We build sewer inspection equipment for contractors who survey large main sewers and the house connections that join them.
They need a remotely driven pipe inspection crawler that can send a camera from the main sewer into a house connection.

1. Volume: 60 machines a year.
2. It works in round sewers of about DN1800, and drives over silt and debris up to 80 mm high.
3. It goes down through a round manhole opening of 600 mm. Parts may be taken off for this with hand tools. Complete mass: 60 kg at most.
4. It must bring the camera to a connection 1,300 mm above the floor and 750 mm to either side, then send it up to 30 m into connections of DN125 and larger.
5. The camera travels on our stock push rod: 15 mm diameter, bending stiffness 1.4 N m², least bend radius 55 mm, with its own 24 V, data and video. Push: 250 N at 200 mm/s.
6. The camera must look at least 100° to each side, all round, and be steerable into branches.
7. Drive at 12 m/min or more, against a cable drag of 150 N.
8. It must not tip on an 8° slope, wherever the camera is held.
9. Our surface cable supplies 120 V DC at up to 3 A. On-board system: 24 V, 340 W. The winch may haul a stalled machine back with 1,000 N.
10. IP68, outdoors, in gritty sewage. A lost seal in the housings of the drive electronics must show at the surface.
11. When the stop button is pressed or the link fails, all drives stop and the raised camera stays up.
12. The operator must see the connection while aiming, and the cable behind.
13. The maker has CNC machining, sheet metal, welding and assembly, and buys in casting, moulding, printing, gear cutting, heat treatment, grinding, circuit boards and catalogue parts.

# The design

**What the rod and the pipe demand**

1. *The rod needs support all the way to the wall.* With a free length of 1.25 m and the 1 kg camera on its end, it would sag by 9.81 × 1.25³ / (3 × 1.4) = 4.6 m by the beam formula, so it cannot hold the camera at all. A guide must carry it to the connection.

2. *The guide is a light tube that rolls and tilts.* A telescopic mast would need another sealed drive and would still have to lead the rod. I use a Ø100 x 1,250 tube on a 34° elbow. At 55° roll and 12° tilt its mouth stands 1,450 mm high and 830 mm out, which suits a pipe of about DN2000. At 65° and 4° it stands 1,300 high and 765 out.

3. *The launcher can be set nose-up.* It is clamped by hand anywhere from level to 24°. Level, the same connection would need about 29° of tilt; nose-up it needs 4°, so the rod bends less.

**A narrow tractor that must also be ballast**

4. *Wheels.* Pneumatic 270 x 85 tyres on a 305 track make the machine 390 wide. The lowest parts between the wheels are the Ø88 axle spacers: 135 − 44 = 91 mm clear.

5. *Two motors in line.* Two Ø40 motors abreast need 80 mm; the room in the body is 68 wide. One therefore drives the left front axle and the other the right rear axle. Five idlers on each side link the axles. Three would need gears of 336 / 4 = 84 mm pitch diameter in a room 62 high; five need 56.

6. *Drive torque.* Each side gives 17 N m, so the pull is 2 × 17 / 0.135 = 252 N. At 18 rpm the speed is 0.25 m/s. At the 35 N m peak a tooth carries 35 / 0.028 = 1,250 N, or 1,250 / (9 × 2 × 0.353) = 197 MPa at its root, which suits case-hardened 16MnCr5. The bevel pair is weaker: 35 / 0.0225 / (10 × 1.25 × 0.32) = 390 MPa. Its supplier must confirm that, or it must be larger.

7. *Brass body, stainless spacers.* Aluminium would be lighter, but weight low down holds the tube up. With the tube straight out sideways, 1 × (1.5 − 0.15) + 1.5 × (0.88 − 0.15) = 2.4 kg m tips the machine, and about 42 × 0.15 = 6.3 kg m rights it. Straight ahead the margin is smaller.

**Turning the guide round a moving rod**

8. *The rod runs along the roll axis.* Beside the joint it would wind round it over 270° of travel. A flat strain wave set leaves room for a Ø19 stainless liner through its middle.

9. *Roll torque.* The worst load is the tube square to a level barrel: 9.81 × (1 × 1.5 + 1.5 × 0.88) = 28 N m. The drive gives 30, and the strain wave set is rated at 47. The reduction is 14 × 3.5 × 100 = 4,900. The motor's 0.02 N m brake holds 98 N m before losses.

10. *Tilt by screw.* The most that tube and camera can ask is 9.81 × (1 × 1.52 + 1.5 × 0.90) = 28 N m, against 35. At 90° the drive gives 27; there the load reaches about 23. Bending the rod to R 60 takes 1.4 / 0.06 = 23 by itself; the two have to be added up pose by pose, with less tilt where they pass 27. A 12 x 2 screw has a lead angle of about 3.4°, so it holds without a brake. Its bronze nut runs between greased bellows.

**Gripping a wet rod**

11. *Grooved rollers.* Worn springs press with 750 N. Flat rollers would need a friction of 250 / 750 = 0.33 on a wet jacket. A 40° V multiplies the pinch by 1 / sin 20° = 2.9, so 0.12 is enough. Two hardened rollers drive; two polyurethane rollers in a floating lid press.

12. *Feed motor.* The rod runs at a radius of 22 mm: 250 × 0.022 = 5.5 N m in all. At 200 mm/s that is 50 W, from a 100 W motor.

**A camera that must come back**

13. *Shape.* The body is Ø60. Tail, fork, arm covers and pin foot are ramped, so that they ride over the edges of the tube's openings.

14. *Movement.* Rotation is endless, through a slip ring; pan is ±120°. Each small gearmotor gives 0.12 × 9.4 = 1.1 N m before losses. Rated at 1 N m, the drive puts 8 N on the steering pin's ball, which can lift the camera's nose. A clutch slips at 1.4 N m when the camera is knocked.

**Power, leads and bought parts**

15. A converter makes 24 V from the cable's 120 V. The controller holds the drives to 12 A: 288 W, plus 14 W down the rod.
16. Two motor driver boards sit in the tractor's hood and three in the barrel. They read the housings' pressure. The camera has no filling whose pressure could be read, so a humidity sensor on its own motor board reports a leak up the rod. The drum round that board is closed in dry gas; its 30 cm³ are saturated at 20 °C by 30 × 0.017 = 0.5 mg of water, a hundredth of a drop.
17. A flat cable, wound four turns, crosses the roll joint. Most leads outside the housings plug into sealed M8, M12 and M16 sockets; those from the feed have service loops inside the barrel.
18. Bought: wheels, gearmotors, bevel gears, strain wave set, bearings, seals, converter, slip ring, camera modules, neck spring and fasteners.

**Making 60 a year**

- Housings are milled or turned from solid or tube. On the axles' bearing carriers and the roll joint's bearing housing, bearing and seal seats are turned in one chucking.
- Most of the gears we make are hobbed and hardened. The larger ones that run on shafts or bearings have their bores or seats ground last.
- Sheet parts are laser-cut; the roof is folded as well.
- Cradle, elbow, mouth ring, side cover, arm covers and steering pin are printed in PA12, which allows their curved ramps without a mould.
- The tube is cut flat, rolled and welded.

**Order of assembly and service**

1. Build idlers, axle cartridges and motors into the body; close lid and hood.
2. Fit tether anchor and riser.
3. Build the feed, then its rear cap with the motor.
4. Build rolling head and roll drive on the bench as one cartridge. The roll gear's rear bearing goes on after the gear, so that an anvil can back the front bearing's inner ring and no press force passes through the balls.
5. Slide the cartridge into the barrel, plug the leads 80 mm short of the rear cap, and close.
6. Fit guide and top bracket, clamp the module on the riser, and fit the wheels.
7. Fill tractor and barrel to 0.5 bar and test them under water.
8. Screw on the elbow with its tube, thread the rod and plug in the camera.

For service, the tilt box comes off from the front with the barrel shut. The elbow comes off with four screws.

**Check against the brief**

1. 60 a year: met; no piece that we make needs a mould.
2. 80 mm debris: it passes under the machine, with 91 mm clear; climbing over it with a wheel is to be tested.
3. Manhole: met. With the tube off and the module level, the section is 390 wide and 415 high, inside a circle of about 510. Mass: estimated at 45 kg; the pieces may add up to 51. To be weighed.
4. Reach: met, see 2. Ø60 fits DN125; turning in from the slanting tube, and 30 m through bends, are to be tested.
5. Push and speed: motor and gears give both; grip on a wet rod is to be tested. The rod's tightest bend, at 90° tilt, is estimated at R 60 against 55; to be tested, and the tilt limited if it is tighter.
6. View: met, ±120° and endless rotation. Steering into branches is to be tested.
7. Speed: met, 15 m/min. The motors pull 252 N; grip on slime is to be tested. The drag alone takes a friction of 150 / (45 × 9.81) = 0.34; with less, ballast must be added.
8. Tipping: estimated to stand on 10° in every pose, but not shown, as the sums for the brass body are for level ground. The moments about the front axle on 8° have to be worked out from weighed pieces; if they fall short, the tail needs weight. To be tested, first with the tube straight ahead.
9. Supply: 302 W leaves 38 W for the converter's loss, and the cable carries (288 + 38) / 120 = 2.7 A; to be tested. Hauling at 1,000 N: the potted cable end is to be tested.
10. IP68: to be tested. Pressure is read in tractor and barrel, and humidity in the camera's drum, which holds its own motor board. There 0.5 mg of water is enough to show, see 16; the alarm is to be tested.
11. Stop: brake and screw hold the guide. The feed has no brake; whether the camera slides back in its tube is to be tested. If it does, the feed motor needs one. Response to a lost link is to be tested. The wheels have no brake, so a stopped machine may creep on a slope: missed there. Before release both drive motors need a brake that holds the machine on an 8° slope without power; whether two fit in the 24 mm left between the motors has to be worked out. The model does not yet have these brakes.
12. Views: the camera at the tube's mouth and one under the guide look toward the connection, and one looks aft; what they show is to be tested.

Also open before release:
- Roll has only 2 N m in hand with the tube square in a wider pipe, on estimated masses. If the weighed parts ask more than 30, it needs a stronger motor.
- Full push against a blocked camera could lift the crawler; a tilt sensor stops the feed. Whether it acts in time is to be tested; if not, the push must be cut in such poses.
- The controller board is estimated to reach 84 °C in air of 45 °C. Many electronic parts are rated only to 85 °C, so the ratings of those on it are still to be checked, and any 85 °C part changed for a 105 °C one.

design.py (build123d, millimetres) builds the pieces and their assembly, and ends with product, the parts list, where each made piece names the folder of its shop programs. Part 1 of 5:

FILE: design.py
"""Sewer crawler with lateral launch module. x is the crawler's left, y aft, z up."""

import math
from contextlib import contextmanager

from build123d import *
from build123d.topology import SkipClean


def polar(radius, angle, about=(0, 0)):
    return about[0] + radius * math.cos(math.radians(angle)), about[1] + radius * math.sin(math.radians(angle))


def circle_of(diameter, count, start=0, about=(0, 0)):
    return [polar(diameter / 2, start + 360 * k / count, about) for k in range(count)]


def both_sides(*points):
    return [(side * u, v) for u, v in points for side in (1, -1)]


def centres(one, other):
    """The distance between two gears in mesh."""
    return one[0] * (one[1] + other[1]) / 2


PITCH, ROLL, TILT = 24, 55, 12
ROLL_LIMIT, TILT_LIMIT, PAN_LIMIT, SWING_LIMIT = 135, 90, 120, 98

# Sheet and plate
TUBE_WALL, ROOF_SHEET, THIN_PLATE, PLATE, THICK_PLATE, BOARD = 1.52, 1.9, 3.04, 4.76, 6.35, 1.6

# Wheels
TYRE_D, TYRE_W, BEAD_D, TREAD_BLOCKS = 270, 85, 101.6, 48
TRACK, RIM_WEB = 305, 4
SPACER_D, HUB_D, SPIGOT_D = 88, 86, 64
SPACER_X, HUB_X, AXLE_START, AXLE_END = 42.5, 76, 5, 112
AXLE_SEALS, CARRIER_END, SPACER_FLOOR = (38.6, 33.6), 45, 87
WHEEL_SCREWS = circle_of(46, 4, 45)

# Gears: module, teeth, width, backlash
DRIVE_GEAR = (2, 28, 9, 0.1)
SMALL_GEAR, FEED_PINION = (1, 24, 8, 0.06), (1, 18, 8, 0.06)
ROLL_GEAR, ROLL_PINION, TILT_GEAR = (0.8, 70, 5, 0.05), (0.8, 20, 5, 0.05), (1, 20, 8, 0.06)
SUN_GEAR, LAY_PINION, LAY_WHEEL, CAMERA_PINION = (0.5, 46, 4, 0.04), (0.5, 14, 4, 0.04), (0.4, 40, 2, 0.04), (0.4, 14, 2, 0.04)
IDLERS, IDLER_SEAT, NEEDLE_SEAT = 5, 29.98, 11.98  # N7 on a 6200 bearing and on an HK 0808
GEAR_STEP = DRIVE_GEAR[0] * DRIVE_GEAR[1]
SMALL_STEP = SMALL_GEAR[0] * SMALL_GEAR[1]
CAMERA_STEP, LAY_STEP = centres(SUN_GEAR, LAY_PINION), centres(LAY_WHEEL, CAMERA_PINION)
WHEELBASE = (IDLERS + 1) * GEAR_STEP

# Tractor, from the middle of the front axle
NOSE, TAIL, NOSE_HALF, BODY_HALF = -49, 392, 41, 50
BELLY, BODY_TOP, DECK = -36, 31, 37
ROOM_HALF, ROOM_END, ROOM_FLOOR, ROOM_CORNER = 34, 37, -31, 8.5
GEAR_X, BEARING_X = 24, (38, 62)
AXLES = [(0, 0), (WHEELBASE, 0)]
IDLER_PINS = [(GEAR_STEP * (k + 1), 0) for k in range(IDLERS)]
CARRIER_SCREWS = circle_of(60, 4, 45)
GEAR_KEY_X, GEAR_KEY_LENGTH, WHEEL_KEY_X = 23, 28, 98
MOUNT_Y, MOUNT_THICK, MOUNT_POST, POST_SCREW = 38, 10, (11, 17), (0, -25)
MOUNT_SCREWS = [*both_sides((13, MOUNT_Y + MOUNT_THICK / 2)), (0, 16)]
BIG_MOTOR_CIRCLE, SMALL_MOTOR_SCREWS = 34, [polar(8.5, angle) for angle in (-90, 0, 90)]
LID_SCREWS = both_sides((34.5, -43), (45, 113), (45, 204), (45, 246), (45, 288), (33, 384))
LID_CORD = (-38.2, 38.2, -41.2, WHEELBASE + 41.2, 12.7, 2)
VALVE_Z = 23
SOCKET_HALF, SOCKET_Y, SOCKET_TOP, SOCKET_Z = 28, (-38, 30), 72, 47
SOCKET_SCREWS, SOCKET_VENT = both_sides((18, -28), (18, 20)), (0, 59)
SOCKET_CORD = (-26.5, 26.5, -36.5, 28.5, 7, 2)
HOOD_HALF, HOOD_Y, HOOD_TOP, HOOD_LEDGE, HOOD_FLANGE = 40, (186, 376), 88, 78, 47
HOOD_WALLS, HOOD_ROOM, TETHER_Z, EARTH_AT = (197.5, 364.5), (201, 358), 63, (-20, 353)
HOOD_SCREWS = both_sides((24, 193.5), (24, 368.5))
HOOD_CORD = (-38.5, 38.5, 187.5, 374.5, 8, 2)
DRIVER_Y, CONTROLLER_Y, CONVERTER_Y = (218, 249), 288, 330.5
LID_WINDOWS = [(-11, 11, -20, 16), (-20, 20, 196, 250)]
DRIVER_SIZE, CONTROLLER_SIZE, BOARD_SCREWS, STANDOFF = (60, 30), (60, 46), both_sides((27, 0)), 2
POWER_PLUG, SMALL_PLUG = 17.5, 6.3  # heights of a mated Micro-Fit and JST SH
DRIVER_PLUGS = {"supply": (-20.5, 9, POWER_PLUG), "onward": (-9, 9, POWER_PLUG), "motor": (14, 9, POWER_PLUG),
                "sensor": (14, -11, SMALL_PLUG), "length": (24.5, -11, SMALL_PLUG), "brake": (-25, -11, SMALL_PLUG)}
INLET_SIZE, INLET_POST, INLET_PLUGS = (60, 24), 14, {"tether": (-16, 0, POWER_PLUG), "converter": (17, 0, POWER_PLUG)}
CONTROLLER_PLUGS = {"supply": (-15, -12, POWER_PLUG), "left": (14, 12, POWER_PLUG), "module": (0, 12, POWER_PLUG), "right": (-14, 12, POWER_PLUG),
                    "tether": (21, -19, SMALL_PLUG), "cameras": (8, -19, SMALL_PLUG)}
YOKE_SCREWS, YOKE_BASE, YOKE_PIN, KNUCKLE_SPAN = both_sides((27, 0)), 8, 18, 34
PLUG_LENGTH, ANCHOR_WAY = 50, 27
PIN_SEAT = 7.98  # P7 on an 8 m6 pin that only its fit holds
ELBOW_PLUG, LEAD_PLUG = (32, 21, 11, 8), (22, 17, 8, 6)  # elbow plugs: reach, height, thickness, and length of the socket's thread
LEAD_SOCKET, PIGTAIL_WAY = (8, 1), 5.8  # M8 x 1, and the hole that passes its pigtail's plug

# Riser
HINGE = (150, 64)
CLAMP_RADIUS, RISER_TOP, SKIRT_X = 105, 51, 45
RISER_SCREWS, RISER_DOWELS = both_sides((45, 59), (45, 167)), [(45, 72), (-45, 154)]
QUADRANT_SCREWS = [(96, 44.5), (113, 44.5), (130, 44.5)]

# Feed, from the middle of the barrel's rear face
MODULE_HINGE = (195, -60)
RISER_BARS = [MODULE_HINGE, (MODULE_HINGE[0] - CLAMP_RADIUS, MODULE_HINGE[1])]
FEED_HALF, FEED_LENGTH, FEED_BOTTOM, FEED_TOP, FEED_LID_TOP = 37, 160, -50, 16, 47
COVER_X = FEED_HALF - THIN_PLATE
# The push rod has a 3 mm S-glass core, with six cores and an aramid braid laid round it, in a polyester elastomer jacket: 1.4 N m2, least bend radius 55
ROD_D, ROLLER_D, ROLLER_Z, NIP = 15, 40, 24, 14
FEED_Z, FEED_ROLLER_D, FEED_ROLLER_HALF, V_RING_SEAT = 24.5, 47, 9.3, 5.3
GROOVE_ANGLE, GROOVE_ROOT, GROOVE_NIP = 40, 31, 14.5  # the V's flanks press on the rod with 2.9 times the pinch
FEED_RADIUS = FEED_Z - GROOVE_NIP / 2 * math.sin(math.radians(GROOVE_ANGLE / 2))
FEED_MOTOR = (-13, -28)
FEED_INPUT = (24, FEED_MOTOR[1])
FEED_TRAIN = [(FEED_INPUT[0] + math.sqrt(centres(FEED_PINION, SMALL_GEAR) ** 2 - (FEED_INPUT[1] + FEED_Z) ** 2) + k * SMALL_STEP, -FEED_Z) for k in range(4)]
FEED_IDLERS, FEED_ROLLERS = FEED_TRAIN[0::2], FEED_TRAIN[1::2]
PINCH_ROLLERS = [(y, ROLLER_Z) for y, _ in FEED_ROLLERS]
CHANNEL, LID_CHANNEL = (-9.8, 9.8, 40.5, 145), (-18, 11, 43, 141)  # the wet rooms of the rollers
ROLLER_SEAL_X, ROLLER_BEARING_X, ROLLER_CLIP_X, ROLLER_JOURNAL, PINCH_SHAFT, IDLER_DEPTH = 10.8, 15, -24.3, 10.01, (-33, 26), 9.5
ROLLER_SHAFT_END = ROLLER_CLIP_X - 1.5
GEARBOX_X, CHAMBER_X, PILOT_Y = 23, 8, 18
GEAR_POCKET, WIRE_CHANNEL = (10, 136, -41.5, -11, 6.5), (10, 136, -9, 0, 4.2)  # a wall parts the leads from the gears
FEED_MOTOR_CLOCK = 20
GEARBOX_CORD, FEED_CORD = (7, 139, -44.5, 3, 7.2, 1.5), (-35, 32, -49, 20.5, 6, 1.5)
COVER_SCREWS = [(y, z) for y in (10, 52, 94, 136) for z in (-47, 6)]
SKIRT_SCREWS = [(28, 10.5), (68, 10.5), (152, 10.5), (152, -15.5)]  # the last clears the quadrant with the module level
CAP_SCREWS = [(-27, 12), (24, 12), (16, -38), (-28, -5)]
WIRE_WAY, MODULE_SOCKET, ENCODER_WAY, ENCODER_LANE = (24, -4.5), (24, -4.5), (27, 36), 36.5
PINCH_SPRINGS = [(-29, FEED_IDLERS[1][0]), (22, FEED_IDLERS[1][0])]
SPRING_SEAT, SPRING_FREE, SPRING_FITTED, SPRING_D, SPRING_WIRE = 20.5, 25, 20.5, 16, 3  # 480 N each, 375 N once rod and tyres have worn 1 mm
LID_FLOAT, LID_DOWELS = 2, [(-27, 48), (20, 143)]  # the lid stands clear of the housing, so that all of the springs' force is on the rod

# Barrel: stations ahead of its rear face
BARREL_D, BARREL_BORE, PLUG_D = 120, 110, 109.9
BARREL_FROM, BARREL_TO, CAP_THICK, CAP_WEB = 4, 236, 23, 6
BARREL_MOUTH, BARREL_STEP = 111.3, 14.3  # the mouth is wider than the O-ring as far as the screw holes reach
RELIEF_Y, RELIEF_SLOPE = -57, 5  # the barrel's underside is cut away over the socket block
TRAY_AT, BULKHEAD_AT, ROLL_PLATE_AT, REDUCER_AT, WAVE_AT, SPINDLE_AT, BEARINGS_AT, COLLAR_FACE = 24, 81, 117, 124, 132, 149, 188, 274
SCREW_STATIONS, SCREW_ANGLES = (11, 86, 145, 208), (-35, 215, 90)
TRAY_Y, TRAY_TOP, TRAY_SCREWS, TRAY_BOARDS = 10.5, 17, both_sides((27, 13.75)), (15, 46, 77)
TRAY_NOTCH = 20  # its depth, behind the roll motor plate
SPLINE_D, SPLINE_THICK, FLEXSPLINE_D, WAVE_D, WAVE_BORE = 85, 7, 63.5, 62, 24  # a flat strain wave set of size 25
SPLINE_SCREWS, FLEXSPLINE_SCREWS, WAVE_SCREWS = circle_of(75, 8, 22.5), circle_of(32, 8, 22.5), circle_of(36, 4, 45)
ROLL_MOTOR, ROLL_MOTOR_FACE, ROLL_MOTOR_LENGTH = (-ROLL_GEAR[0] * (ROLL_GEAR[1] + ROLL_PINION[1]) / 2, 0), ROLL_PLATE_AT + 4, 94
ROLL_PLATE_TOP, ROLL_PLATE_SCREWS, ROLL_GEAR_AT = REDUCER_AT + 2, circle_of(103, 4, 45), WAVE_AT - 0.5 - ROLL_GEAR[2]
ROLL_HUB, GEAR_BEARINGS, HUB_CLIP = (25.01, -11.6, -0.5), (0, 5), 1.2  # the hub's diameter and ends, behind the gear
REDUCER_WEB, REDUCER_BORE, REDUCER_END, REDUCER_SCREW_ANGLES = (WAVE_AT + SPLINE_THICK, 150), 102, 215, (30, 150, 270)
RIBBON_AT, RIBBON_X, RIBBON_TURNS, RIBBON_DRUM, GUARD_AT = 167.5, 53.3, 4, 73, 159.1  # the flat cable to the rolling head, 12 x 0.6
TRAY_JUNCTION, HEAD_JUNCTION = (31, 13.75, 15), (22, 150)  # the flat cable's ends: on the tray's edge by the barrel's mouth; radius and angle on the tilt motor's plate
STOP_RADIUS, STOP_D, STOP_SEAT, STOP_AT, SPINDLE_WEB = 44, 6, 7, 156, (2, 12)
LOCKNUT_THREAD, SPRING_PIN_GRIP = (26, 35.35), 0.04
STOP_ANGLE = ROLL_LIMIT + 2 * math.degrees(math.asin((STOP_D + SPRING_PIN_GRIP) / 2 / STOP_RADIUS))
STOP_PINS = [polar(STOP_RADIUS, 270 + side * STOP_ANGLE) for side in (1, -1)]
SIDE_COVER_Y, SIDE_COVER_SCREWS, MODULE_VALVE_AT, MODULE_VALVE_ANGLE = (-178, -40), [(-168, 0), (-52, 0)], 50, 40

# Top bracket
SADDLE_Z, SADDLE_TOP, SADDLE_HALF, ROOF_Z = 58, 72, 15, 151
LEVER_SCREWS, STRUT_ENDS = [(-186, 66), (-164, 66), (30, 139)], [(-79, 66), (-32, 126)]
STRUT_FOOT = [STRUT_ENDS[0], (-94, 66)]
ROOF_Y, ROOF_HALF, ROOF_BEND, ROOF_DROP, ROOF_LIP, ROOF_SCREWS = (-46, 119), 27.5, 2, (20, 34), 12, [(0, -30), (0, 14)]
REAR_CAMERA_Z, REAR_CAMERA_FACE, SADDLE_WAY = 126, 50, (0, -112)
SADDLE_HOLES = [(0, -z) for z in SCREW_STATIONS[1:3]] + [SADDLE_WAY]

# Rolling head, from the middle of the collar's face
COLLAR_D, COLLAR_THICK, COLLAR_FLAT, FLANGE_D = 118, 26, 55.5, 112
PIVOT = (-40, -11)
LEAD_Z, LEAD_D, LEAD_PITCH, LEAD_THREAD = -40, 12, 2, (17, 101.5)  # 12 x 2 with the 60 degree flanks of the nut's tap, not trapezoidal
TILT_MOTOR_ANGLE, TILT_MOTOR_LENGTH = 66, 80
TILT_MOTOR = polar(TILT_GEAR[0] * TILT_GEAR[1], TILT_MOTOR_ANGLE, (0, LEAD_Z))
TILT_GEAR_Z, SCREW_BEARING, SCREW_SEAL_Z, SCREW_TRACK = -23.5, (-4, 7), -13, 7
SCREW_NUT_THREAD, SCREW_NUT, SCREW_NUT_RUN = (8, 0.75), (SCREW_BEARING[0] - 4, SCREW_BEARING[0]), SCREW_BEARING[0] + 1.5  # the locknut's thread runs out under the bearing
FLANGE_SCREWS, PLATE_SCREWS, POD_WAY = circle_of(94, 4, 45), [polar(27, a) for a in (0, 100, 200)], (-21, -18)
BOX_HALF, BOX_LENGTH, BOX_FLOOR, BOX_SCREWS, BOX_PLUG = 29, 110, -52, both_sides((20, -47)), (-88, -38)
GUIDE_HALF, CHEEK_X, CHEEK_THICK, CHEEK_FOOT, CHEEK_SPAN, PIVOT_END = 36, 42.45, 10.8, 10, 18, 48
LEVER, LEVER_ANGLE, LINK, NUT_HALF, NUT_LENGTH = 32, -45, 20, 16.8, 16
BOX_ROOM, BELLOWS_FOLDS = (-LEAD_THREAD[1] - 1.6, -10), 10
LEVER_END = polar(LEVER, LEVER_ANGLE)
LINER_D, LINER_WALL, LINER_AT, LINER_LENGTH = 19.05, 1.2, -16, 188  # 3/4 inch tube
LINER_TRACK, LINER_NOSE, LINER_SEALS, TAIL_BUSH = (18.97, 28), 3, (-11.6, -7.6), (-3.5, 4.5)
NECK_LINER_D, NECK_LINER_AT, NECK_LINER_LENGTH = 23.8, 162, 105  # 15/16 inch tube
BELL_D, BELL_DEPTH = 34, COLLAR_FACE - NECK_LINER_AT - NECK_LINER_LENGTH

# Guide, from its pivot
GUIDE_Z, GUIDE_D, GUIDE_BORE, GUIDE_MOUTH = 33, 74, 62, -138
KEEL_HALF = GUIDE_HALF - THICK_PLATE
CRADLE_SCREWS, ELBOW_SCREWS = [(-22, 1.5), (-70, 1.5), (-122, 1.5)], [(-88, GUIDE_Z), (-44, GUIDE_Z - 7)]
POD_AT, POD_HALF_LENGTH, POD_SET_SCREW, POD_CAP_SCREWS, POD_CORD = (-106, -21), 24, (0, -14), both_sides((22, 0)), (-17.5, 17.5, -10.5, 14.8, 9, 1)
POD_GLAND = (0, 9.5)
ELBOW_START, ELBOW_RADIUS, ELBOW_BEND, ELBOW_SOCKET, ELBOW_BOSS, ELBOW_WASHER = -168, 196, 34, 81, 42, (25, 1.2)
TUBE_D, TUBE_LENGTH = 100, 1250
OPENING_FIRST, OPENING_STEP, OPENING_ROWS, OPENINGS_ROUND, TUBE_CLOCK = 178, 63, 16, 6, 90
OPENING = [(0, -53, 7), (19.5, 0, 16), (0, 53, 7), (-19.5, 0, 16)]

# Lateral camera, from its tail
CAMERA_D, CAMERA_BORE, CAMERA_INSIDE, NECK_LENGTH = 60, 54, 60, 130
CAMERA_BEARINGS, SUN_Z, FORK_FROM, DRUM_END, THROAT, PAN_Z = (15.5, 33.5), 41.5, 58, 74, 83, 140
NECK_D, NECK_THREAD, NECK_SPIGOT, NECK_RELIEF, TAIL_SHOULDER, POST_FROM = 20, (14, 1.5), 16, 3.15, -12, -9
TAIL_FLOOR, DRUM_SEALS, DRUM_MOUTH, DRUM_STEP = 5, (10.5, 6.5), 55, 66.5  # the mouth is wider than the O-ring as far as the screw holes reach
COUPLING_THREAD, COUPLING_FACE, COUPLING_END, ROD_SOCKET, ROD_END = (14, 1), -5, -15, (-53, -24), 11  # from the neck's rear end
HEAD_LEAD, TRUNNION_NOSE = 2.2, 4
MICRO_MOTOR, MICRO_ENCODER, MICRO_SCREWS, MICRO_PLATE = 25, 4.5, both_sides((4.5, 0)), 1.21  # the N20 gearmotor's length, and what its encoder adds
LAY_HUB, CLUTCH_RING = 5.5, (14, 16, 3.5)
TURN_MOTOR, PAN_MOTOR = (15.8, 108), (17.3, -74)  # radius and angle about the axis
TURN_LAYSHAFT, PAN_LAYSHAFT = [(CAMERA_STEP, angle - math.degrees(math.acos((CAMERA_STEP**2 + r**2 - LAY_STEP**2) / (2 * CAMERA_STEP * r)))) for r, angle in (TURN_MOTOR, PAN_MOTOR)]
TURN_GEARS, BRACKET_Z, BRACKET_SCREWS = (SUN_Z + 0.5, 47.3), 49.5, both_sides((15.5, 13.5))  # levels of sun gear and lay wheel
PAN_GEARS, PILLAR, PILLARS = (6.5, -10.85), 18.5, [polar(14.5, angle) for angle in (-27, 55, 125)]
CAMERA_SEAT, DRUM_SEAT = 20.99, 27.99  # M7 on a 6801 and on a 6001 bearing
DRUM_SCREW_Z, DRUM_SCREW_ANGLES = 69, (30, 150, 270)
ARM_IN, ARM_OUT, ARM_HALF, ARM_SCREWS = 19.5, 25.5, 13, both_sides((7, 104))
CAMERA_BOARD, CAMERA_BOARD_SCREWS, HUMIDITY_AT = (-18, 18, -18, 9), both_sides((14.5, 5.5)), (7, -4)
CAMERA_PLUGS = {"slip ring": (0, -14.6, SMALL_PLUG), "motor": (-14.6, -3, SMALL_PLUG), "head": (14.6, -7, SMALL_PLUG)}
HEAD_R, HEAD_HALF, HEAD_SPLIT, HEAD_ROOM, HEAD_FACE, HEAD_FLAT = 27, 19, 17, 11, 24, -25
HEAD_CORD, HEAD_SCREWS = (-17, 17, -25.1, 17.4, 13.4, 1), both_sides((20.5, 1))
LAMP_ANGLE, LAMP_FLOOR, LAMP_POCKET, LAMP_SIZE, LAMP_BOARD, LAMP_WAY = 50, 21, (28, 13), (24, 9.4), 1, (9, 0)
FOOT_SCREWS, FOOT_HALF, FOOT_THICK, PIN_Y, BALL_Z, BALL_D = both_sides((5, 0)), 15, 5, -27.5, 122, 20
CORE_START, CORE_BEND_AT, CORE_RADIUS, CORE_LENGTH, PIN_LEAN, PIN_SEAM = -5, 16, 20, 86, 4, 56  # the pin leans inward, so that its ball stays within the camera's diameter

# Standard threads: pitch, clearance hole, cap head, button head, hexagon key
THREADS = {1.6: (0.35, 1.8, 3, 3, 1.5), 2: (0.4, 2.4, 3.8, 3.5, 1.5), 2.5: (0.45, 2.9, 4.5, 4.7, 2), 3: (0.5, 3.4, 5.5, 5.7, 2.5), 4: (0.7, 4.5, 7, 7.6, 3), 5: (0.8, 5.5, 8.5, 9.5, 4),
           6: (1, 6.6, 10, 10.5, 5), 8: (1.25, 9, 13, 14, 6), 12: (1.5, 13, 18, 21, 10)}
SMALL_KEYS = {1.6: 0.9, 2.5: 1.5, 3: 2, 4: 2.5, 5: 3, 6: 4, 8: 5}
DRILL_POINT = 140
CUT = Mode.SUBTRACT
AXES = {"X": Vector(1, 0, 0), "Y": Vector(0, 1, 0), "Z": Vector(0, 0, 1)}


# ---------------------------------------------------------------- features


def point(axis, level, u, v):
    return Vector({"X": (level, u, v), "Y": (u, level, v), "Z": (u, v, level)}[axis])


def on(way, level, points=((0, 0),)):
    """Places on the face at that level which looks that way, z out of the face."""
    axis = way[1]
    normal = AXES[axis] * (1 if way[0] == "+" else -1)
    return [Location(Plane(point(axis, level, u, v), AXES["Y" if axis == "X" else "X"], normal)) for u, v in points]


def on_sides(half, points):
    return on("+X", half, points) + on("-X", -half, points)


def around(radius, z, angles):
    return [Rot(0, 0, angle) * on("+X", radius, [(0, z)])[0] for angle in angles]


def rect(u0, u1, v0, v1, radius=0):
    return [(u0, v0, radius), (u1, v0, radius), (u1, v1, radius), (u0, v1, radius)]


def sketch(axis, level, corners):
    """A face through corners (u, v); a third number rounds the corner, or chamfers it if negative."""
    spots = [point(axis, level, *corner[:2]) for corner in corners]
    turns = []
    for k, here in enumerate(spots):
        size = corners[k][2] if len(corners[k]) > 2 else 0
        back, ahead = (spots[k - 1] - here).normalized(), (spots[(k + 1) % len(spots)] - here).normalized()
        half = math.radians(back.get_angle(ahead)) / 2
        run = size / math.tan(half) if size > 0 else -size
        crown = here + (back + ahead).normalized() * (size / math.sin(half) - size) if size > 0 else None
        turns.append((here + back * run, crown, here + ahead * run))
    edges = []
    for k, (start, crown, end) in enumerate(turns):
        if (start - turns[k - 1][2]).length > 1e-6:
            edges.append(Edge.make_line(turns[k - 1][2], start))
        if crown is not None:
            edges.append(Edge.make_three_point_arc(start, crown, end))
        elif (end - start).length > 1e-6:
            edges.append(Edge.make_line(start, end))
    return Face(Wire(edges))


def pad(axis, start, end, corners, mode=Mode.ADD):
    extrude(sketch(axis, min(start, end), corners), abs(end - start), dir=AXES[axis], mode=mode)


def disc(axis, start, end, diameter, points=((0, 0),), mode=Mode.ADD):
    faces = [place * Face(Wire.make_circle(diameter / 2)) for place in on("+" + axis, min(start, end), points)]
    extrude(faces, abs(end - start), dir=AXES[axis], mode=mode)


def half_section(steps):
    """The half section of a round piece, from steps (diameter, z, corner)."""
    return sketch("Y", 0, [(step[0] / 2, *step[1:]) for step in steps])


def sink(places, steps):
    tool = Solid.revolve(half_section(steps), 360, Axis.Z)
    add([place * tool for place in places], mode=CUT)


def drill_tip(diameter, depth):
    return [(diameter, -depth), (0, -depth - diameter / 2 / math.tan(math.radians(DRILL_POINT / 2)))]


def bore(places, diameter, depth, lead=0):
    mouth = [(diameter + 2 * lead, 0), (diameter, -lead)] if lead else [(diameter, 0)]
    sink(places, [(0, 0), *mouth, (diameter, -depth), (0, -depth)])


def drill(places, diameter, depth):
    sink(places, [(0, 0), (diameter, 0), *drill_tip(diameter, depth)])


def ream(places, diameter, depth):
    sink(places, [(0, 0), (diameter, 0), (diameter, -depth), (round(diameter - 0.2, 1), -depth), *drill_tip(round(diameter - 0.2, 1), depth + 1)])


def tap(places, size, depth, pitch=None):
    pitch = pitch or THREADS[size][0]
    core = round(size - pitch + 0.01, 1) if size > 3 else size - pitch
    sink(places, [(0, 0), (size, 0), (size, -depth), (core, -depth), *drill_tip(core, depth + 2.5 * pitch)])


def lead_socket_seat(places, depth):
    size, pitch = LEAD_SOCKET
    tap(places, size, LEAD_PLUG[3] + 1.5, pitch)
    bore(places, PIGTAIL_WAY, depth)


def counterbore(places, size, length, depth):
    hole, head = THREADS[size][1], THREADS[size][2] + 1
    sink(places, [(0, 0), (head, 0), (head, -depth), (hole, -depth), (hole, -length), (0, -length)])


def countersink(places, size, length, above=0):
    """For an ISO 10642 head; the cone runs on above its place where the face is curved."""
    hole, head = THREADS[size][1], 2.24 * size
    sink(places, [(0, above), (head + 2 * above, above), (hole, (hole - head) / 2), (hole, -length), (0, -length)])


def key_outline(width, length):
    return rect(-width / 2, width / 2, -length / 2, length / 2, width / 2)


def keyseat(shaft, z, width, length):
    """DIN 6885 seat in a shaft along Z, on its +X side."""
    extrude(Pos(0, 0, z) * sketch("X", shaft / 2 - 0.6 * width, key_outline(width, length)), width, dir=AXES["X"], mode=CUT)


def keyway_top(shaft, width):
    return shaft / 2 + 0.4 * width + 0.2


def keyway(shaft, start, end, width):
    """DIN 6885 way through a hub."""
    pad("Z", start, end, rect(0, keyway_top(shaft, width), -width / 2, width / 2), CUT)


def flatted_section(shaft):
    """A D bore, with room for retaining compound."""
    diameter = shaft + 0.03
    return Face(Wire.make_circle(diameter / 2)) - sketch("Z", 0, rect(-diameter, diameter, diameter * 5 / 12, diameter))


def flatted_bore(shaft, length):
    extrude(flatted_section(shaft), length, dir=AXES["Z"], mode=CUT)


def hexagon(flats):
    return circle_of(flats / math.cos(math.pi / 6), 6)


def inset(cord, by):
    u0, u1, v0, v1, radius, _ = cord
    return rect(u0 + by, u1 - by, v0 + by, v1 - by, radius - by)


def cord_groove(way, level, cord):
    """A groove that squeezes the cord by a quarter."""
    axis, size = way[1], cord[5]
    ring = sketch(axis, level, inset(cord, 0)) - sketch(axis, level, inset(cord, 1.35 * size))
    extrude(ring, 0.75 * size, dir=AXES[axis] * (-1 if way[0] == "+" else 1), mode=CUT)


def tooth_angle(radius, module, teeth, backlash):
    """Half the angle that a 20 degree involute tooth takes at that radius."""
    pressure = math.radians(20)
    here = math.acos(min(1, module * teeth / 2 * math.cos(pressure) / radius))
    return math.degrees((math.pi / 2 - backlash / module) / teeth + math.tan(pressure) - pressure - math.tan(here) + here)


def gear_outline(module, teeth, backlash):
    pitch = module * teeth / 2
    root, tip = pitch - 1.25 * module, pitch + module
    foot = max(pitch * math.cos(math.radians(20)), root + 0.3 * module)
    radii = [root, foot, (2 * foot + tip) / 3, tip]
    edges = []
    for k in range(teeth):
        middle, step = 360 * k / teeth, 360 / teeth
        up, down = ([polar(r, middle + side * tooth_angle(r, module, teeth, backlash)) for r in radii] for side in (-1, 1))
        onward = polar(root, middle + step - tooth_angle(root, module, teeth, backlash))
        edges += [Edge.make_line(*up[:2]), Edge.make_three_point_arc(*up[1:]), Edge.make_three_point_arc(up[3], polar(tip, middle), down[3]),
                  Edge.make_three_point_arc(*down[:0:-1]), Edge.make_line(down[1], down[0]), Edge.make_three_point_arc(down[0], polar(root, middle + step / 2), onward)]
    return Face(Wire(edges))


def gear(sizes, hole, lead=0.3):
    module, teeth, width, backlash = sizes
    extrude(gear_outline(module, teeth, backlash), width, dir=AXES["Z"])
    bore(on("-Z", 0), hole, width, lead)


def meshed(phase, teeth, other, toward):
    """The angle of a gear with so many other teeth that lies toward that side of one at this phase."""
    return toward + 180 + 180 / other + (toward - phase) * teeth / other


# ---------------------------------------------------------------- tractor


def make_body():
    with BuildPart() as part:
        pad("Y", NOSE, TAIL, [(-BODY_HALF, BELLY, -4), (BODY_HALF, BELLY, -4), (BODY_HALF, BODY_TOP), (-BODY_HALF, BODY_TOP)])
        pad("X", -BODY_HALF, BODY_HALF, [(NOSE, BELLY, -2), (TAIL, BELLY, -2), (TAIL, BODY_TOP), (NOSE, BODY_TOP)], Mode.INTERSECT)
        relief = SPACER_D / 2 + 2
        for side in (1, -1):
            pad("X", side * NOSE_HALF, side * BODY_HALF, rect(-150, relief, -relief, relief, relief), CUT)
            pad("X", side * NOSE_HALF, side * BODY_HALF, rect(WHEELBASE - relief, WHEELBASE + 150, -relief, relief, relief), CUT)
        pad("Z", ROOM_FLOOR, BODY_TOP, rect(-ROOM_HALF, ROOM_HALF, -ROOM_END, WHEELBASE + ROOM_END, ROOM_CORNER), CUT)
        cord_groove("+Z", BODY_TOP, LID_CORD)
        wall = NOSE_HALF - ROOM_HALF
        sink(on_sides(NOSE_HALF, AXLES), [(0, 0), (52.2, 0), (52.2, -1.15), (48, -1.15), (48, -3.1), (37, -3.1), (37, -wall), (0, -wall)])
        bore(on_sides(NOSE_HALF, [(y + u, v) for y, _ in AXLES for u, v in CARRIER_SCREWS]), 5, wall)
        bore(on_sides(BODY_HALF, IDLER_PINS), 12, BODY_HALF - ROOM_HALF)
        bore(on_sides(BODY_HALF, IDLER_PINS), 15.5, 3)
        tap(on("+Z", BODY_TOP, LID_SCREWS), 4, 8)
        tap(on("+Z", BODY_TOP, RISER_SCREWS), 6, 14)
        ream(on("+Z", BODY_TOP, RISER_DOWELS), 6, 10)
        countersink(on("-Z", BELLY, MOUNT_SCREWS + [(x, WHEELBASE - y) for x, y in MOUNT_SCREWS]), 5, ROOM_FLOOR - BELLY)
        bore(on("-Y", NOSE, [(0, VALVE_Z)]), 6, -ROOM_END - NOSE)
        tap(on("+Y", TAIL, YOKE_SCREWS), 6, 13.5)
    return part.part


def make_lid():
    narrow = NOSE_HALF - 0.5
    left = [(narrow, NOSE, 3), (narrow, 38, 9), (BODY_HALF, 48, 4), (BODY_HALF, WHEELBASE - 40, 4), (narrow, WHEELBASE - 33, 9), (narrow, TAIL, 3)]
    with BuildPart() as part:
        pad("Z", BODY_TOP, DECK, left + [(-x, y, r) for x, y, r in reversed(left)])
        chamfer(part.edges().group_by(Axis.Z)[-1], 1)
        thick = DECK - BODY_TOP
        countersink(on("+Z", DECK, LID_SCREWS), 4, thick)
        countersink(on("-Z", BODY_TOP, SOCKET_SCREWS), 4, thick)
        bore(on("+Z", DECK, HOOD_SCREWS), 4, thick)
        bore(on("+Z", DECK, RISER_SCREWS), 6.4, thick)
        bore(on("+Z", DECK, RISER_DOWELS), 6.2, thick)
        for window in LID_WINDOWS:
            pad("Z", BODY_TOP, DECK, rect(*window, 6), CUT)
    return part.part


def make_hood():
    with BuildPart() as part:  # the converter lies flat on the roof, which takes its heat
        pad("Z", DECK, HOOD_FLANGE, rect(-HOOD_HALF, HOOD_HALF, *HOOD_Y, 8))
        pad("Z", HOOD_FLANGE, HOOD_TOP, rect(-HOOD_HALF, HOOD_HALF, *HOOD_WALLS, 8))
        chamfer(part.edges().group_by(Axis.Z)[-1], 4)
        pad("Z", DECK, HOOD_LEDGE, rect(-33, 33, *HOOD_ROOM, 7), CUT)
        pad("Z", DECK, HOOD_TOP - 3, rect(-23, 23, HOOD_ROOM[0] + 2, CONVERTER_Y - 20, 7), CUT)
        cord_groove("-Z", DECK, HOOD_CORD)
        bore(on("-Z", DECK, HOOD_SCREWS), 4.5, HOOD_FLANGE - DECK)
        tap(on("-Z", HOOD_LEDGE, [(x, y) for y in (*DRIVER_Y, CONTROLLER_Y, CONVERTER_Y) for x, _ in BOARD_SCREWS] + [EARTH_AT]), 3, 6)
        bore(on("+Y", HOOD_WALLS[1], [(0, TETHER_Z)]), 16, HOOD_WALLS[1] - HOOD_ROOM[1])  # M16 x 1.5 socket
    return part.part


def make_socket_block():
    front, rear = SOCKET_Y
    with BuildPart() as part:
        pad("Z", DECK, SOCKET_TOP, rect(-SOCKET_HALF, SOCKET_HALF, front, rear, 6))
        chamfer(part.edges().group_by(Axis.Z)[-1], 4)
        for x in (-10, 10):
            pad("Z", SOCKET_TOP - 2, SOCKET_TOP, rect(x - 4, x + 4, front, rear), CUT)
        pad("Z", DECK, SOCKET_TOP - 10, rect(-13, 13, front + 12, rear - 10, 7), CUT)
        cord_groove("-Z", DECK, SOCKET_CORD)
        tap(on("-Z", DECK, SOCKET_SCREWS), 4, 8)
        bore(on("+Y", rear, [(0, SOCKET_Z)]), 12, 10)  # M12 x 1.5 socket
        bore(on("-Y", front, [SOCKET_VENT]), 4, 12)  # vent, for flushing the body with dry gas
    return part.part


def make_bearing_carrier():
    with BuildPart() as part:  # seats for two 6004 bearings and two 20 x 35 x 5 seals, back to back with grease between them
        revolve(half_section([(42, -3, -0.5), (47.95, -3, -0.5), (47.95, 0), (70, 0), (70, 6, -0.5), (50, 6), (50, CARRIER_END, -1), (24, CARRIER_END),
                              (24, AXLE_SEALS[0] + 5), (35, AXLE_SEALS[0] + 5), (35, 33.2, -0.5), (42, 33.2)]))
        bore(on("+Z", 6, CARRIER_SCREWS), 5.5, 6)
    return part.part


def make_stub_axle():
    inner, outer = BEARING_X
    shoulder = GEAR_X + DRIVE_GEAR[2]
    with BuildPart() as part:  # groove for a DIN 471 17 circlip; the seals run on a hardened, plunge-ground track
        revolve(half_section([(0, AXLE_START), (16.97, AXLE_START, -0.8), (16.97, 6.9), (16.2, 6.9), (16.2, 8), (16.97, 8), (16.97, shoulder), (20, shoulder, -0.4), (20, inner + 12),
                              (25, inner + 12), (25, outer), (20, outer), (20, AXLE_END, -1), (0, AXLE_END)]))
        tap(on("+Z", AXLE_END), 8, 19)
        keyseat(17, GEAR_KEY_X, 5, GEAR_KEY_LENGTH)
        keyseat(20, WHEEL_KEY_X, 6, 22)
    return part.part


def make_axle_gear():
    with BuildPart() as part:
        gear(DRIVE_GEAR, 17)
        keyway(17, 0, DRIVE_GEAR[2], 5)
    return part.part


def make_idler_gear():
    with BuildPart() as part:
        gear(DRIVE_GEAR, IDLER_SEAT, 0.5)
    return part.part


def make_idler_pin():
    shoulder = GEAR_X + DRIVE_GEAR[2]
    with BuildPart() as part:  # pressed in with sealant; groove for a DIN 6799 8 clip
        revolve(half_section([(0, 21.6), (10, 21.6, -0.4), (10, GEAR_X - 1.1), (8, GEAR_X - 1.1), (8, GEAR_X), (10, GEAR_X), (10, shoulder), (12.04, shoulder, -0.3),
                              (12.04, BODY_HALF - 3), (15, BODY_HALF - 3), (15, BODY_HALF, -0.4), (0, BODY_HALF)]))
    return part.part


def make_axle_sleeve():
    with BuildPart() as part:
        revolve(half_section(rect(17.1, 26, 0, 8, -0.3)))
        keyway(17, 0, 8, 5)
    return part.part


def make_motor_mount():
    face = MOUNT_Y + MOUNT_THICK
    with BuildPart() as part:
        pad("Y", MOUNT_Y, face, [(-21, ROOM_FLOOR), (21, ROOM_FLOOR), (21, 20, 8), (-21, 20, 8)])
        bore(on("+Y", face), 26.05, MOUNT_THICK, 0.5)
        bore(on("+Y", face, circle_of(BIG_MOTOR_CIRCLE, 4, 45)), 4.5, MOUNT_THICK)
        bore(on("+Y", face, [POST_SCREW]), 5.5, MOUNT_THICK)
        tap(on("-Z", ROOM_FLOOR, MOUNT_SCREWS[:2]), 5, 12.3)
    return part.part


def make_pinion_post():
    (front, back), bed = MOUNT_POST, -15.5
    with BuildPart() as part:  # carries the tip of the motor's shaft, so that the pinion runs between two bearings
        pad("X", -7, 7, [(front, ROOM_FLOOR), (MOUNT_Y, ROOM_FLOOR), (MOUNT_Y, bed), (back, bed, 3.5), (back, 9), (front, 9)])
        bore(on("+Y", back), 10, back - front)
        tap(on("+Y", MOUNT_Y, [POST_SCREW]), 5, 11.5)
        tap(on("-Z", ROOM_FLOOR, MOUNT_SCREWS[2:]), 5, 12.3)
    return part.part


def make_axle_spacer():
    with BuildPart() as part:  # its skirt is packed with grease and turns round the bearing carrier, which keeps grit from the seals
        revolve(half_section([(73, SPACER_X), (SPACER_D, SPACER_X, -1), (SPACER_D, HUB_X, -1), (SPIGOT_D - 0.06, HUB_X), (SPIGOT_D - 0.06, AXLE_END, -1), (20.04, AXLE_END),
                              (20.04, SPACER_FLOOR, -0.5), (52, SPACER_FLOOR), (52, 62), (73, 62)]))
        keyway(20, SPACER_FLOOR, AXLE_END, 6)
        tap(on("+Z", AXLE_END, WHEEL_SCREWS), 6, 14.5)
    return part.part


def make_wheel_hub():
    end = (TRACK - RIM_WEB) / 2
    with BuildPart() as part:
        revolve(half_section([(SPIGOT_D, HUB_X + 0.3, -0.8), (HUB_D, HUB_X + 0.3, -1), *ring_groove(HUB_D, HUB_D - 2, HUB_X + 5, 2), (HUB_D, end, -2), (31.8, end), (31.8, end + 3, -0.5),
                              (24, end + 3), (24, AXLE_END + 14), (9, AXLE_END + 14), (9, AXLE_END), (SPIGOT_D, AXLE_END)]))
        bore(on("+Z", end, WHEEL_SCREWS), 6.6, end - AXLE_END)
    return part.part


def make_tether_yoke():
    with BuildPart() as part:
        pad("Z", -15, 12, [(-34, 0), (34, 0), (34, YOKE_BASE, 2), (18, YOKE_BASE, 3.5), (18, 30, 3), (-18, 30, 3), (-18, YOKE_BASE, 3.5), (-34, YOKE_BASE, 2)])
        pad("Z", -10, 12, rect(-9.3, 9.3, YOKE_BASE, 30), CUT)
        disc("Z", -10, 12, 6.6, both_sides((6, YOKE_BASE)), CUT)
        bore(on("+Y", YOKE_BASE, YOKE_SCREWS), 6.6, YOKE_BASE)
        bore(on("+X", 18, [(YOKE_PIN, 0)]), 8, 36)
    return part.part


def make_tether_knuckle():
    end = KNUCKLE_SPAN + 9
    with BuildPart() as part:
        pad("X", -9, 9, [(-10, -10, 10), (20, -10), (20, -3.9), (end, -3.9), (end, 3.9), (20, 3.9), (20, 10), (-10, 10, 10)])
        pad("Z", -11, 11, [(-9, -11), (9, -11), (9, end, 9), (-9, end, 9)], Mode.INTERSECT)
        bore(on("+X", 9), 8.1, 18)
        bore(on("+Z", 4, [(0, KNUCKLE_SPAN)]), 8.1, 8)
    return part.part


def make_tether_anchor():
    with BuildPart() as part:  # the tether's aramid is potted in the socket, and its cores leave by the cross hole
        revolve(half_section([(0, -9), (24, -9, -2), (24, 52), (18, 70), (0, 70)]))
        drill(on("+Z", 70), 12, 50)
        pad("Y", -12, 12, rect(-4, 4, -20, 13, 3.5), CUT)
        bore(on("+X", 12), PIN_SEAT, 24)
        bore(on("+Y", 12, [(0, ANCHOR_WAY)]), 11, 12)
    return part.part


def circuit_board(size):
    with BuildPart() as part:
        pad("Z", 0, BOARD, rect(-size[0] / 2, size[0] / 2, -size[1] / 2, size[1] / 2))
        bore(on("+Z", BOARD, BOARD_SCREWS), 3.2, BOARD)
    return part.part


def make_driver_board():
    return circuit_board(DRIVER_SIZE)


def make_controller_board():
    return circuit_board(CONTROLLER_SIZE)


def make_inlet_board():
    return circuit_board(INLET_SIZE)


# ---------------------------------------------------------------- riser


def make_riser_base():
    waist = SKIRT_X - PLATE
    left = [(53, 51, 5), (53, 80, 3), (waist, 80, 7), (waist, 146, 7), (53, 146, 3), (53, 175, 5)]
    with BuildPart() as part:
        pad("Z", DECK, RISER_TOP, left + [(-x, y, r) for x, y, r in reversed(left)])
        pad("Z", DECK + 5, RISER_TOP, rect(-20, 20, 40, 180), CUT)  # cable way
        pad("Z", DECK, RISER_TOP, rect(-20, 20, 30, 100, 7), CUT)  # room to draw the plug
        counterbore(on("+Z", RISER_TOP, RISER_SCREWS), 6, RISER_TOP - DECK, 6.5)
        bore(on("+Z", RISER_TOP, RISER_DOWELS), 6.1, RISER_TOP - DECK)
        tap(on_sides(waist, QUADRANT_SCREWS), 6, 13)
    return part.part


def make_quadrant():
    with BuildPart() as part:
        pad("Z", 0, PLATE, [(88, 37.5, 2), (138, 37.5, 2), (138, 52, 2), (163, 52, 11), (163, 73, 11), (64, 124, 14), (40, 119, 14), (27, RISER_TOP, 6), (88, RISER_TOP, 2)])
        pad("Z", 0, PLATE, [(62, 64, 6), (146, 64, 5), (70, 105, 6)], CUT)
        with BuildSketch(Plane.XY.shift_origin((*HINGE, 0))):
            with BuildLine(mode=Mode.PRIVATE):
                sweep_of_clamp = CenterArc((0, 0), CLAMP_RADIUS, 180 - PITCH + 0.1, PITCH - 0.2)
            SlotArc(sweep_of_clamp, 12.4)
        extrude(amount=PLATE, mode=CUT)
        bore(on("+Z", PLATE, [HINGE]), 12, PLATE)
        bore(on("+Z", PLATE, QUADRANT_SCREWS), 6.6, PLATE)
    return part.part


def make_riser_bar():
    shoulder, end = SKIRT_X - PLATE, SKIRT_X - 0.5
    with BuildPart() as part:  # its spigots are shorter than the quadrants are thick, so that the screws clamp these
        revolve(half_section([(0, -end), (11.95, -end, -0.4), (11.95, -shoulder), (18, -shoulder, -0.3), (18, shoulder, -0.3), (11.95, shoulder), (11.95, end, -0.4), (0, end)]))
        tap(on("+Z", end) + on("-Z", -end), 8, 17)
    return part.part


def make_skirt():
    y, z = MODULE_HINGE
    with BuildPart() as part:
        pad("Z", 0, PLATE, [(2, -78, 3), (76, -78, 4), (84, z - 11, 4), (y + 11, z - 11, 11), (y + 11, z + 7, 11), (FEED_LENGTH, -20, 8), (FEED_LENGTH, FEED_TOP + 2, 3), (2, FEED_TOP + 2, 3)])
        disc("Z", 0, PLATE, 15, PINCH_ROLLERS[1:], CUT)  # clears the length encoder
        bore(on("+Z", PLATE, SKIRT_SCREWS), 5.5, PLATE)
        bore(on("+Z", PLATE, RISER_BARS), 8.5, PLATE)
    return part.part

# ---------------------------------------------------------------- feed


def make_feed_housing():
    with BuildPart() as part:
        pad("X", -FEED_HALF, COVER_X, [(0, FEED_BOTTOM), (FEED_LENGTH, FEED_BOTTOM), (FEED_LENGTH, FEED_TOP), (20, FEED_TOP), (20, 22), (0, 22)])
        pad("Z", FEED_BOTTOM, FEED_TOP, rect(*CHANNEL, 6.5), CUT)
        pad("Z", FEED_TOP - 4.5, FEED_TOP, rect(*LID_CHANNEL, 6.5), CUT)  # clears the pinch rollers' hubs and bushes
        for room in (GEAR_POCKET, WIRE_CHANNEL):
            pad("X", GEARBOX_X, COVER_X, rect(*room), CUT)
        pad("Y", 0, PILOT_Y, rect(-27.5, CHAMBER_X, -42, -14.2, 6.5), CUT)  # room of the mitre gears
        pad("Y", 0, 38, rect(-6.5, CHAMBER_X, -42, -14.2, 6.5), CUT)
        ream(on("-Y", PILOT_Y, [FEED_MOTOR]), 8, 7)
        cord_groove("+X", COVER_X, GEARBOX_CORD)
        cord_groove("-Y", 0, FEED_CORD)
        bore(on("-Y", 0), 19.5, CHANNEL[2] + 7)
        bore(on("-Y", 0), 25, -LINER_SEALS[0], 0.4)  # two 19 x 25 x 4 seals, and the liner's tail bush, which centres the rear cap
        bore(on("+Y", FEED_LENGTH), 19.5, FEED_LENGTH - CHANNEL[3] + 7, 3)
        bore(on("+X", GEARBOX_X, [FEED_INPUT]), 10, GEARBOX_X - CHAMBER_X)
        for way, x in (("+X", GEARBOX_X), ("-X", -FEED_HALF)):  # on each side of a roller, a 6000 bearing behind a 12 x 22 x 4 seal
            for diameter, floor, lead in ((26, ROLLER_BEARING_X, 0.3 if x < 0 else 0), (22, ROLLER_SEAL_X, 0), (12.5, CHANNEL[1], 0)):
                bore(on(way, x, FEED_ROLLERS), diameter, abs(x) - floor, lead)
        ream(on("+X", GEARBOX_X, FEED_IDLERS), 7.98, IDLER_DEPTH)
        tap(on("+X", COVER_X, COVER_SCREWS), 3, 6)
        tap(on("+X", COVER_X, SKIRT_SCREWS) + on("-X", -FEED_HALF, SKIRT_SCREWS), 5, 13.5)
        tap(on("-Y", 0, CAP_SCREWS), 5, 11.5)
        tap(on("+Z", FEED_TOP, PINCH_SPRINGS), 6, 10)
        ream(on("+Z", FEED_TOP, LID_DOWELS), 6, 10)
        drill(on("-Y", 0, [WIRE_WAY]), 8.5, 24)
        lead_socket_seat(on("+Z", FEED_TOP, [ENCODER_WAY]), FEED_TOP - WIRE_CHANNEL[3])
        tap(on("+Y", FEED_LENGTH, [MODULE_SOCKET]), 12, 11)
        drill(on("+Y", FEED_LENGTH, [MODULE_SOCKET]), 10.5, 20)
        drill(on("+Y", FEED_LENGTH, [MODULE_SOCKET]), 8.5, 38)
    return part.part


def make_gear_cover():
    with BuildPart() as part:
        pad("Z", 0, THIN_PLATE, rect(2, FEED_LENGTH, FEED_BOTTOM - 0.5, FEED_TOP - 0.3, 3))
        bore(on("+Z", THIN_PLATE, COVER_SCREWS), 3.4, THIN_PLATE)
        bore(on("+Z", THIN_PLATE, SKIRT_SCREWS), 5.5, THIN_PLATE)
    return part.part


def make_feed_lid():
    under = FEED_TOP + LID_FLOAT
    with BuildPart() as part:
        pad("Y", 22, FEED_LENGTH, [(-44.5, under), (44.5, under), (44.5, FEED_LID_TOP, -9), (-44.5, FEED_LID_TOP, -9)])
        pad("Z", under, FEED_LID_TOP - 2, rect(*LID_CHANNEL, 6.5), CUT)
        drill(on("+X", 44.5, PINCH_ROLLERS), 10, 45.5 - PINCH_SHAFT[0])
        bore(on("+Z", FEED_LID_TOP, PINCH_SPRINGS), SPRING_D + 2.5, FEED_LID_TOP - SPRING_SEAT)
        bore(on("+Z", SPRING_SEAT, PINCH_SPRINGS), 6.6, SPRING_SEAT - under)
        drill(on("-Z", under, LID_DOWELS), 6.1, 18)
        (x, y), near, far, end = ENCODER_WAY, ENCODER_LANE - 3.5, ENCODER_LANE + 3.5, PINCH_ROLLERS[1][0] + 9  # the encoder's plug and lead lie under the lid
        pad("Z", under, under + 23.5, [(x - 8, y - 8, 4), (far, y - 8, 4), (far, end, 3.4), (near, end, 3.4), (near, y + 25, 2), (x - 8, y + 25, 4)], CUT)
    return part.part


def make_feed_roller():
    half, slope = FEED_ROLLER_HALF, math.radians(GROOVE_ANGLE / 2)
    rim, root = (GROOVE_NIP / 2 / math.cos(slope) - (FEED_Z - d / 2) * math.tan(slope) for d in (FEED_ROLLER_D, GROOVE_ROOT))
    with BuildPart() as part:  # a V-ring lies in each face, and keeps grit from the shaft's seal
        revolve(half_section(mirrored([(12, V_RING_SEAT, -0.4), (21, V_RING_SEAT), (21, half), (FEED_ROLLER_D, half, -0.5), (FEED_ROLLER_D, rim), (GROOVE_ROOT, root, 4)])))
        bore(on("+X", GROOVE_ROOT / 2), 4, GROOVE_ROOT)
    return part.part


def make_roller_hub():
    with BuildPart() as part:
        revolve(half_section([(8, -16.9, -0.3), (18, -16.9, -0.5), (18, -9), (24, -9, -0.5), (24, 9, -0.5), (12, 9), (12, 9.9), (8, 9.9, -0.3)]))
        bore(on("+X", 9, [(0, -13)]), 4, 9)
    return part.part


def make_roller_tyre():
    with BuildPart() as part:
        revolve(half_section([(24.1, -9), (ROLLER_D, -9), (ROLLER_D, 9), (24.1, 9)]))
        Torus(ROLLER_Z, NIP / 2, mode=CUT)  # 95 Shore A; the springs press the rod 0.5 into the groove
    return part.part


def make_roller_shaft():
    near, far, end, seat = ROLLER_BEARING_X, 0.2 - ROLLER_BEARING_X, ROLLER_SHAFT_END, ROLLER_JOURNAL
    with BuildPart() as part:  # the seals go on over the tapers; groove for a DIN 471 10 circlip
        revolve(half_section([(0, end), (seat, end, -0.4), *ring_groove(seat, 9.6, ROLLER_CLIP_X, 1.1), (seat, far), (11.3, far), (11.98, far + 1.2), (11.98, near - 1.2), (11.3, near),
                              (seat, near), (seat, GEARBOX_X - 0.1, -0.4), (8.03, GEARBOX_X - 0.1), (8.03, GEARBOX_X + 10, -0.4), (0, GEARBOX_X + 10)]))
        bore(on("+X", 6), 4, 12)
        keyseat(8, GEARBOX_X + 5, 2, 7)
    return part.part


def make_pinch_shaft():
    start, end = PINCH_SHAFT
    with BuildPart() as part:
        revolve(half_section([(0, start), (7.95, start, -0.8), (7.95, end, -0.5), (0, end)]))
        pad("X", 3.5, 5, rect(-4, 4, -16, -10), CUT)
    return part.part


def make_input_shaft():
    with BuildPart() as part:
        revolve(half_section([(0, -5), (7.95, -5, -0.5), (7.95, GEARBOX_X + 1), (8.03, GEARBOX_X + 1.5), (8.03, GEARBOX_X + 10, -0.4), (0, GEARBOX_X + 10)]))
        keyseat(8, GEARBOX_X + 5, 2, 7)
        bore(on("+X", 4, [(0, FEED_MOTOR[0] + 16.5)]), 3, 8)
    return part.part


def make_feed_gear():
    with BuildPart() as part:
        gear(SMALL_GEAR, 8)
        keyway(8, 0, SMALL_GEAR[2], 2)
    return part.part


def make_feed_pinion():
    with BuildPart() as part:
        gear(FEED_PINION, 8)
        keyway(8, 0, FEED_PINION[2], 2)
    return part.part


def make_feed_idler():
    with BuildPart() as part:
        gear(SMALL_GEAR, NEEDLE_SEAT)
    return part.part


def make_pinch_spring():
    with BuildPart() as part:
        revolve(half_section(rect(SPRING_D - 2 * SPRING_WIRE, SPRING_D, 0, SPRING_FITTED)))
    return part.part


# ---------------------------------------------------------------- barrel and roll drive; z runs forward


def barrel_screws(station, angles=SCREW_ANGLES):
    return around(BARREL_D / 2 - 0.3, station, angles)


BARREL_SCREWS = barrel_screws(SCREW_STATIONS[0]) + barrel_screws(SCREW_STATIONS[1], SCREW_ANGLES[:2]) + barrel_screws(SCREW_STATIONS[2], SCREW_ANGLES[:2])


def ring_groove(diameter, bottom, start, width):
    return [(diameter, start), (bottom, start), (bottom, start + width), (diameter, start + width)]


def make_barrel():
    with BuildPart() as part:
        revolve(half_section([(BARREL_MOUTH, BARREL_FROM, -0.3), (BARREL_D, BARREL_FROM, -0.8), (BARREL_D, BARREL_TO, -0.8), (BARREL_MOUTH, BARREL_TO), (BARREL_BORE, BARREL_TO - 2),
                              (BARREL_BORE, BARREL_STEP + 2), (BARREL_MOUTH, BARREL_STEP)]))
        pad("Y", SADDLE_Z, BARREL_D, rect(-30, 30, 68, 200), CUT)
        extrude(Pos(0, RELIEF_Y, BARREL_FROM) * Rot(RELIEF_SLOPE, 0, 0) * sketch("Y", 0, rect(-30, 30, -5, 45)), 10, dir=-AXES["Y"], mode=CUT)
        countersink(BARREL_SCREWS + barrel_screws(SCREW_STATIONS[3]), 5, 6, 0.4)
        for (x, y), diameter in zip(SADDLE_HOLES, (5.5, 5.5, PIGTAIL_WAY)):
            bore(on("+Y", SADDLE_Z, [(x, -y)]), diameter, 5)
        bore(on("+X", BARREL_D / 2, [(0, -y) for y, _ in SIDE_COVER_SCREWS]), 4, 6)
        bore(around(BARREL_D / 2, MODULE_VALVE_AT, [MODULE_VALVE_ANGLE]), 6, 6)
    return part.part


def make_rear_cap():
    pilot = BARREL_MOUTH - 0.1
    with BuildPart() as part:  # a funnel leads the rod liner into its tail bush, and that into the seals
        revolve(half_section([(24.97, 0, -0.4), (BARREL_D, 0, -1.5), (BARREL_D, BARREL_FROM), (pilot, BARREL_FROM), (pilot, BARREL_STEP - 0.2, -0.4), (PLUG_D, BARREL_STEP - 0.2),
                              *ring_groove(PLUG_D, 107, 17, 2.65), (PLUG_D, CAP_THICK, -1), (26, CAP_THICK), (19.5, CAP_THICK - 6), (19.5, TAIL_BUSH[1]), (24.97, TAIL_BUSH[1])]))
        bore(on("+Z", CAP_THICK, [FEED_MOTOR]), 40.5, CAP_THICK - CAP_WEB)
        pad("Z", 0, BARREL_FROM, rect(-30, 30, -BARREL_D, RELIEF_Y), CUT)
        bore(on("+Z", CAP_WEB, [FEED_MOTOR]), 26.05, CAP_WEB)
        counterbore(on("-Z", 0, circle_of(BIG_MOTOR_CIRCLE, 4, FEED_MOTOR_CLOCK, FEED_MOTOR)), 3, CAP_WEB, 3.2)
        counterbore(on("+Z", CAP_THICK, CAP_SCREWS), 5, CAP_THICK, 13)
        bore(on("+Z", CAP_THICK, [WIRE_WAY]), 8.5, CAP_THICK)
        tap(around(pilot / 2, SCREW_STATIONS[0], SCREW_ANGLES), 5, 9.2)
    return part.part


def make_bulkhead():
    with BuildPart() as part:
        revolve(half_section([(0, 0), (PLUG_D, 0, -0.8), (PLUG_D, 10, -0.8), (0, 10)]))
        pad("Z", 0, 10, [(-49, -15, 5), (49, -15, 5), (49, 16, 6), (30, 42, 6), (-30, 42, 6), (-49, 16, 6)], CUT)
        disc("Z", 0, 10, 41, [FEED_MOTOR], CUT)
        pad("Z", 0, 10, rect(-22, -9, 30, 60), CUT)  # wire way
        tap(around(PLUG_D / 2, SCREW_STATIONS[1] - BULKHEAD_AT, SCREW_ANGLES), 5, 8.6)
    return part.part


def make_board_tray():
    length = ROLL_PLATE_AT - TRAY_AT
    with BuildPart() as part:
        pad("Y", TRAY_Y, TRAY_TOP, rect(-31, 31, 0, length))
        pad("Y", TRAY_Y + 3, TRAY_TOP, rect(-23, 23, 0, length), CUT)
        pad("Y", TRAY_Y, TRAY_TOP, rect(-17, 17, length - TRAY_NOTCH, length + TRAY_NOTCH, 7), CUT)  # room behind the roll gear's hub for its rear bearing, the anvil and the press cup
        bore(on("+Y", TRAY_TOP, [(x, z) for z in TRAY_BOARDS for x, _ in BOARD_SCREWS]), 3, TRAY_TOP - TRAY_Y)
        tap(on("+Z", length, TRAY_SCREWS), 3, 8)
    return part.part


def ribbon_flat(start, end):
    pad("X", RIBBON_X - 0.8, BARREL_D, rect(-20, 20, start, end), CUT)


def make_roll_motor_plate():
    back, top = ROLL_PLATE_AT, ROLL_PLATE_TOP
    with BuildPart() as part:  # a 6705 bearing on each side of the shoulder, which takes the wave generator's thrust both ways
        revolve(half_section([(31.98, back, -0.4), (109.6, back, -0.8), (109.6, REDUCER_AT), (95.96, REDUCER_AT), (95.96, top, -0.5), (31.98, top, -0.4),
                              *ring_groove(31.98, 30, back + GEAR_BEARINGS[1], -1)]))
        ribbon_flat(back, top)
        bore(on("-Z", back, [ROLL_MOTOR]), 22.5, ROLL_MOTOR_FACE - back)
        bore(on("+Z", top, [ROLL_MOTOR]), 11.1, top - back)
        counterbore([Pos(*ROLL_MOTOR) * p for p in on("+Z", top, SMALL_MOTOR_SCREWS)], 2, top - back, 2.2)
        countersink(on("+Z", top, TRAY_SCREWS), 3, top - back)
        bore(on("-Z", back, ROLL_PLATE_SCREWS), 3.4, top - back)
    return part.part
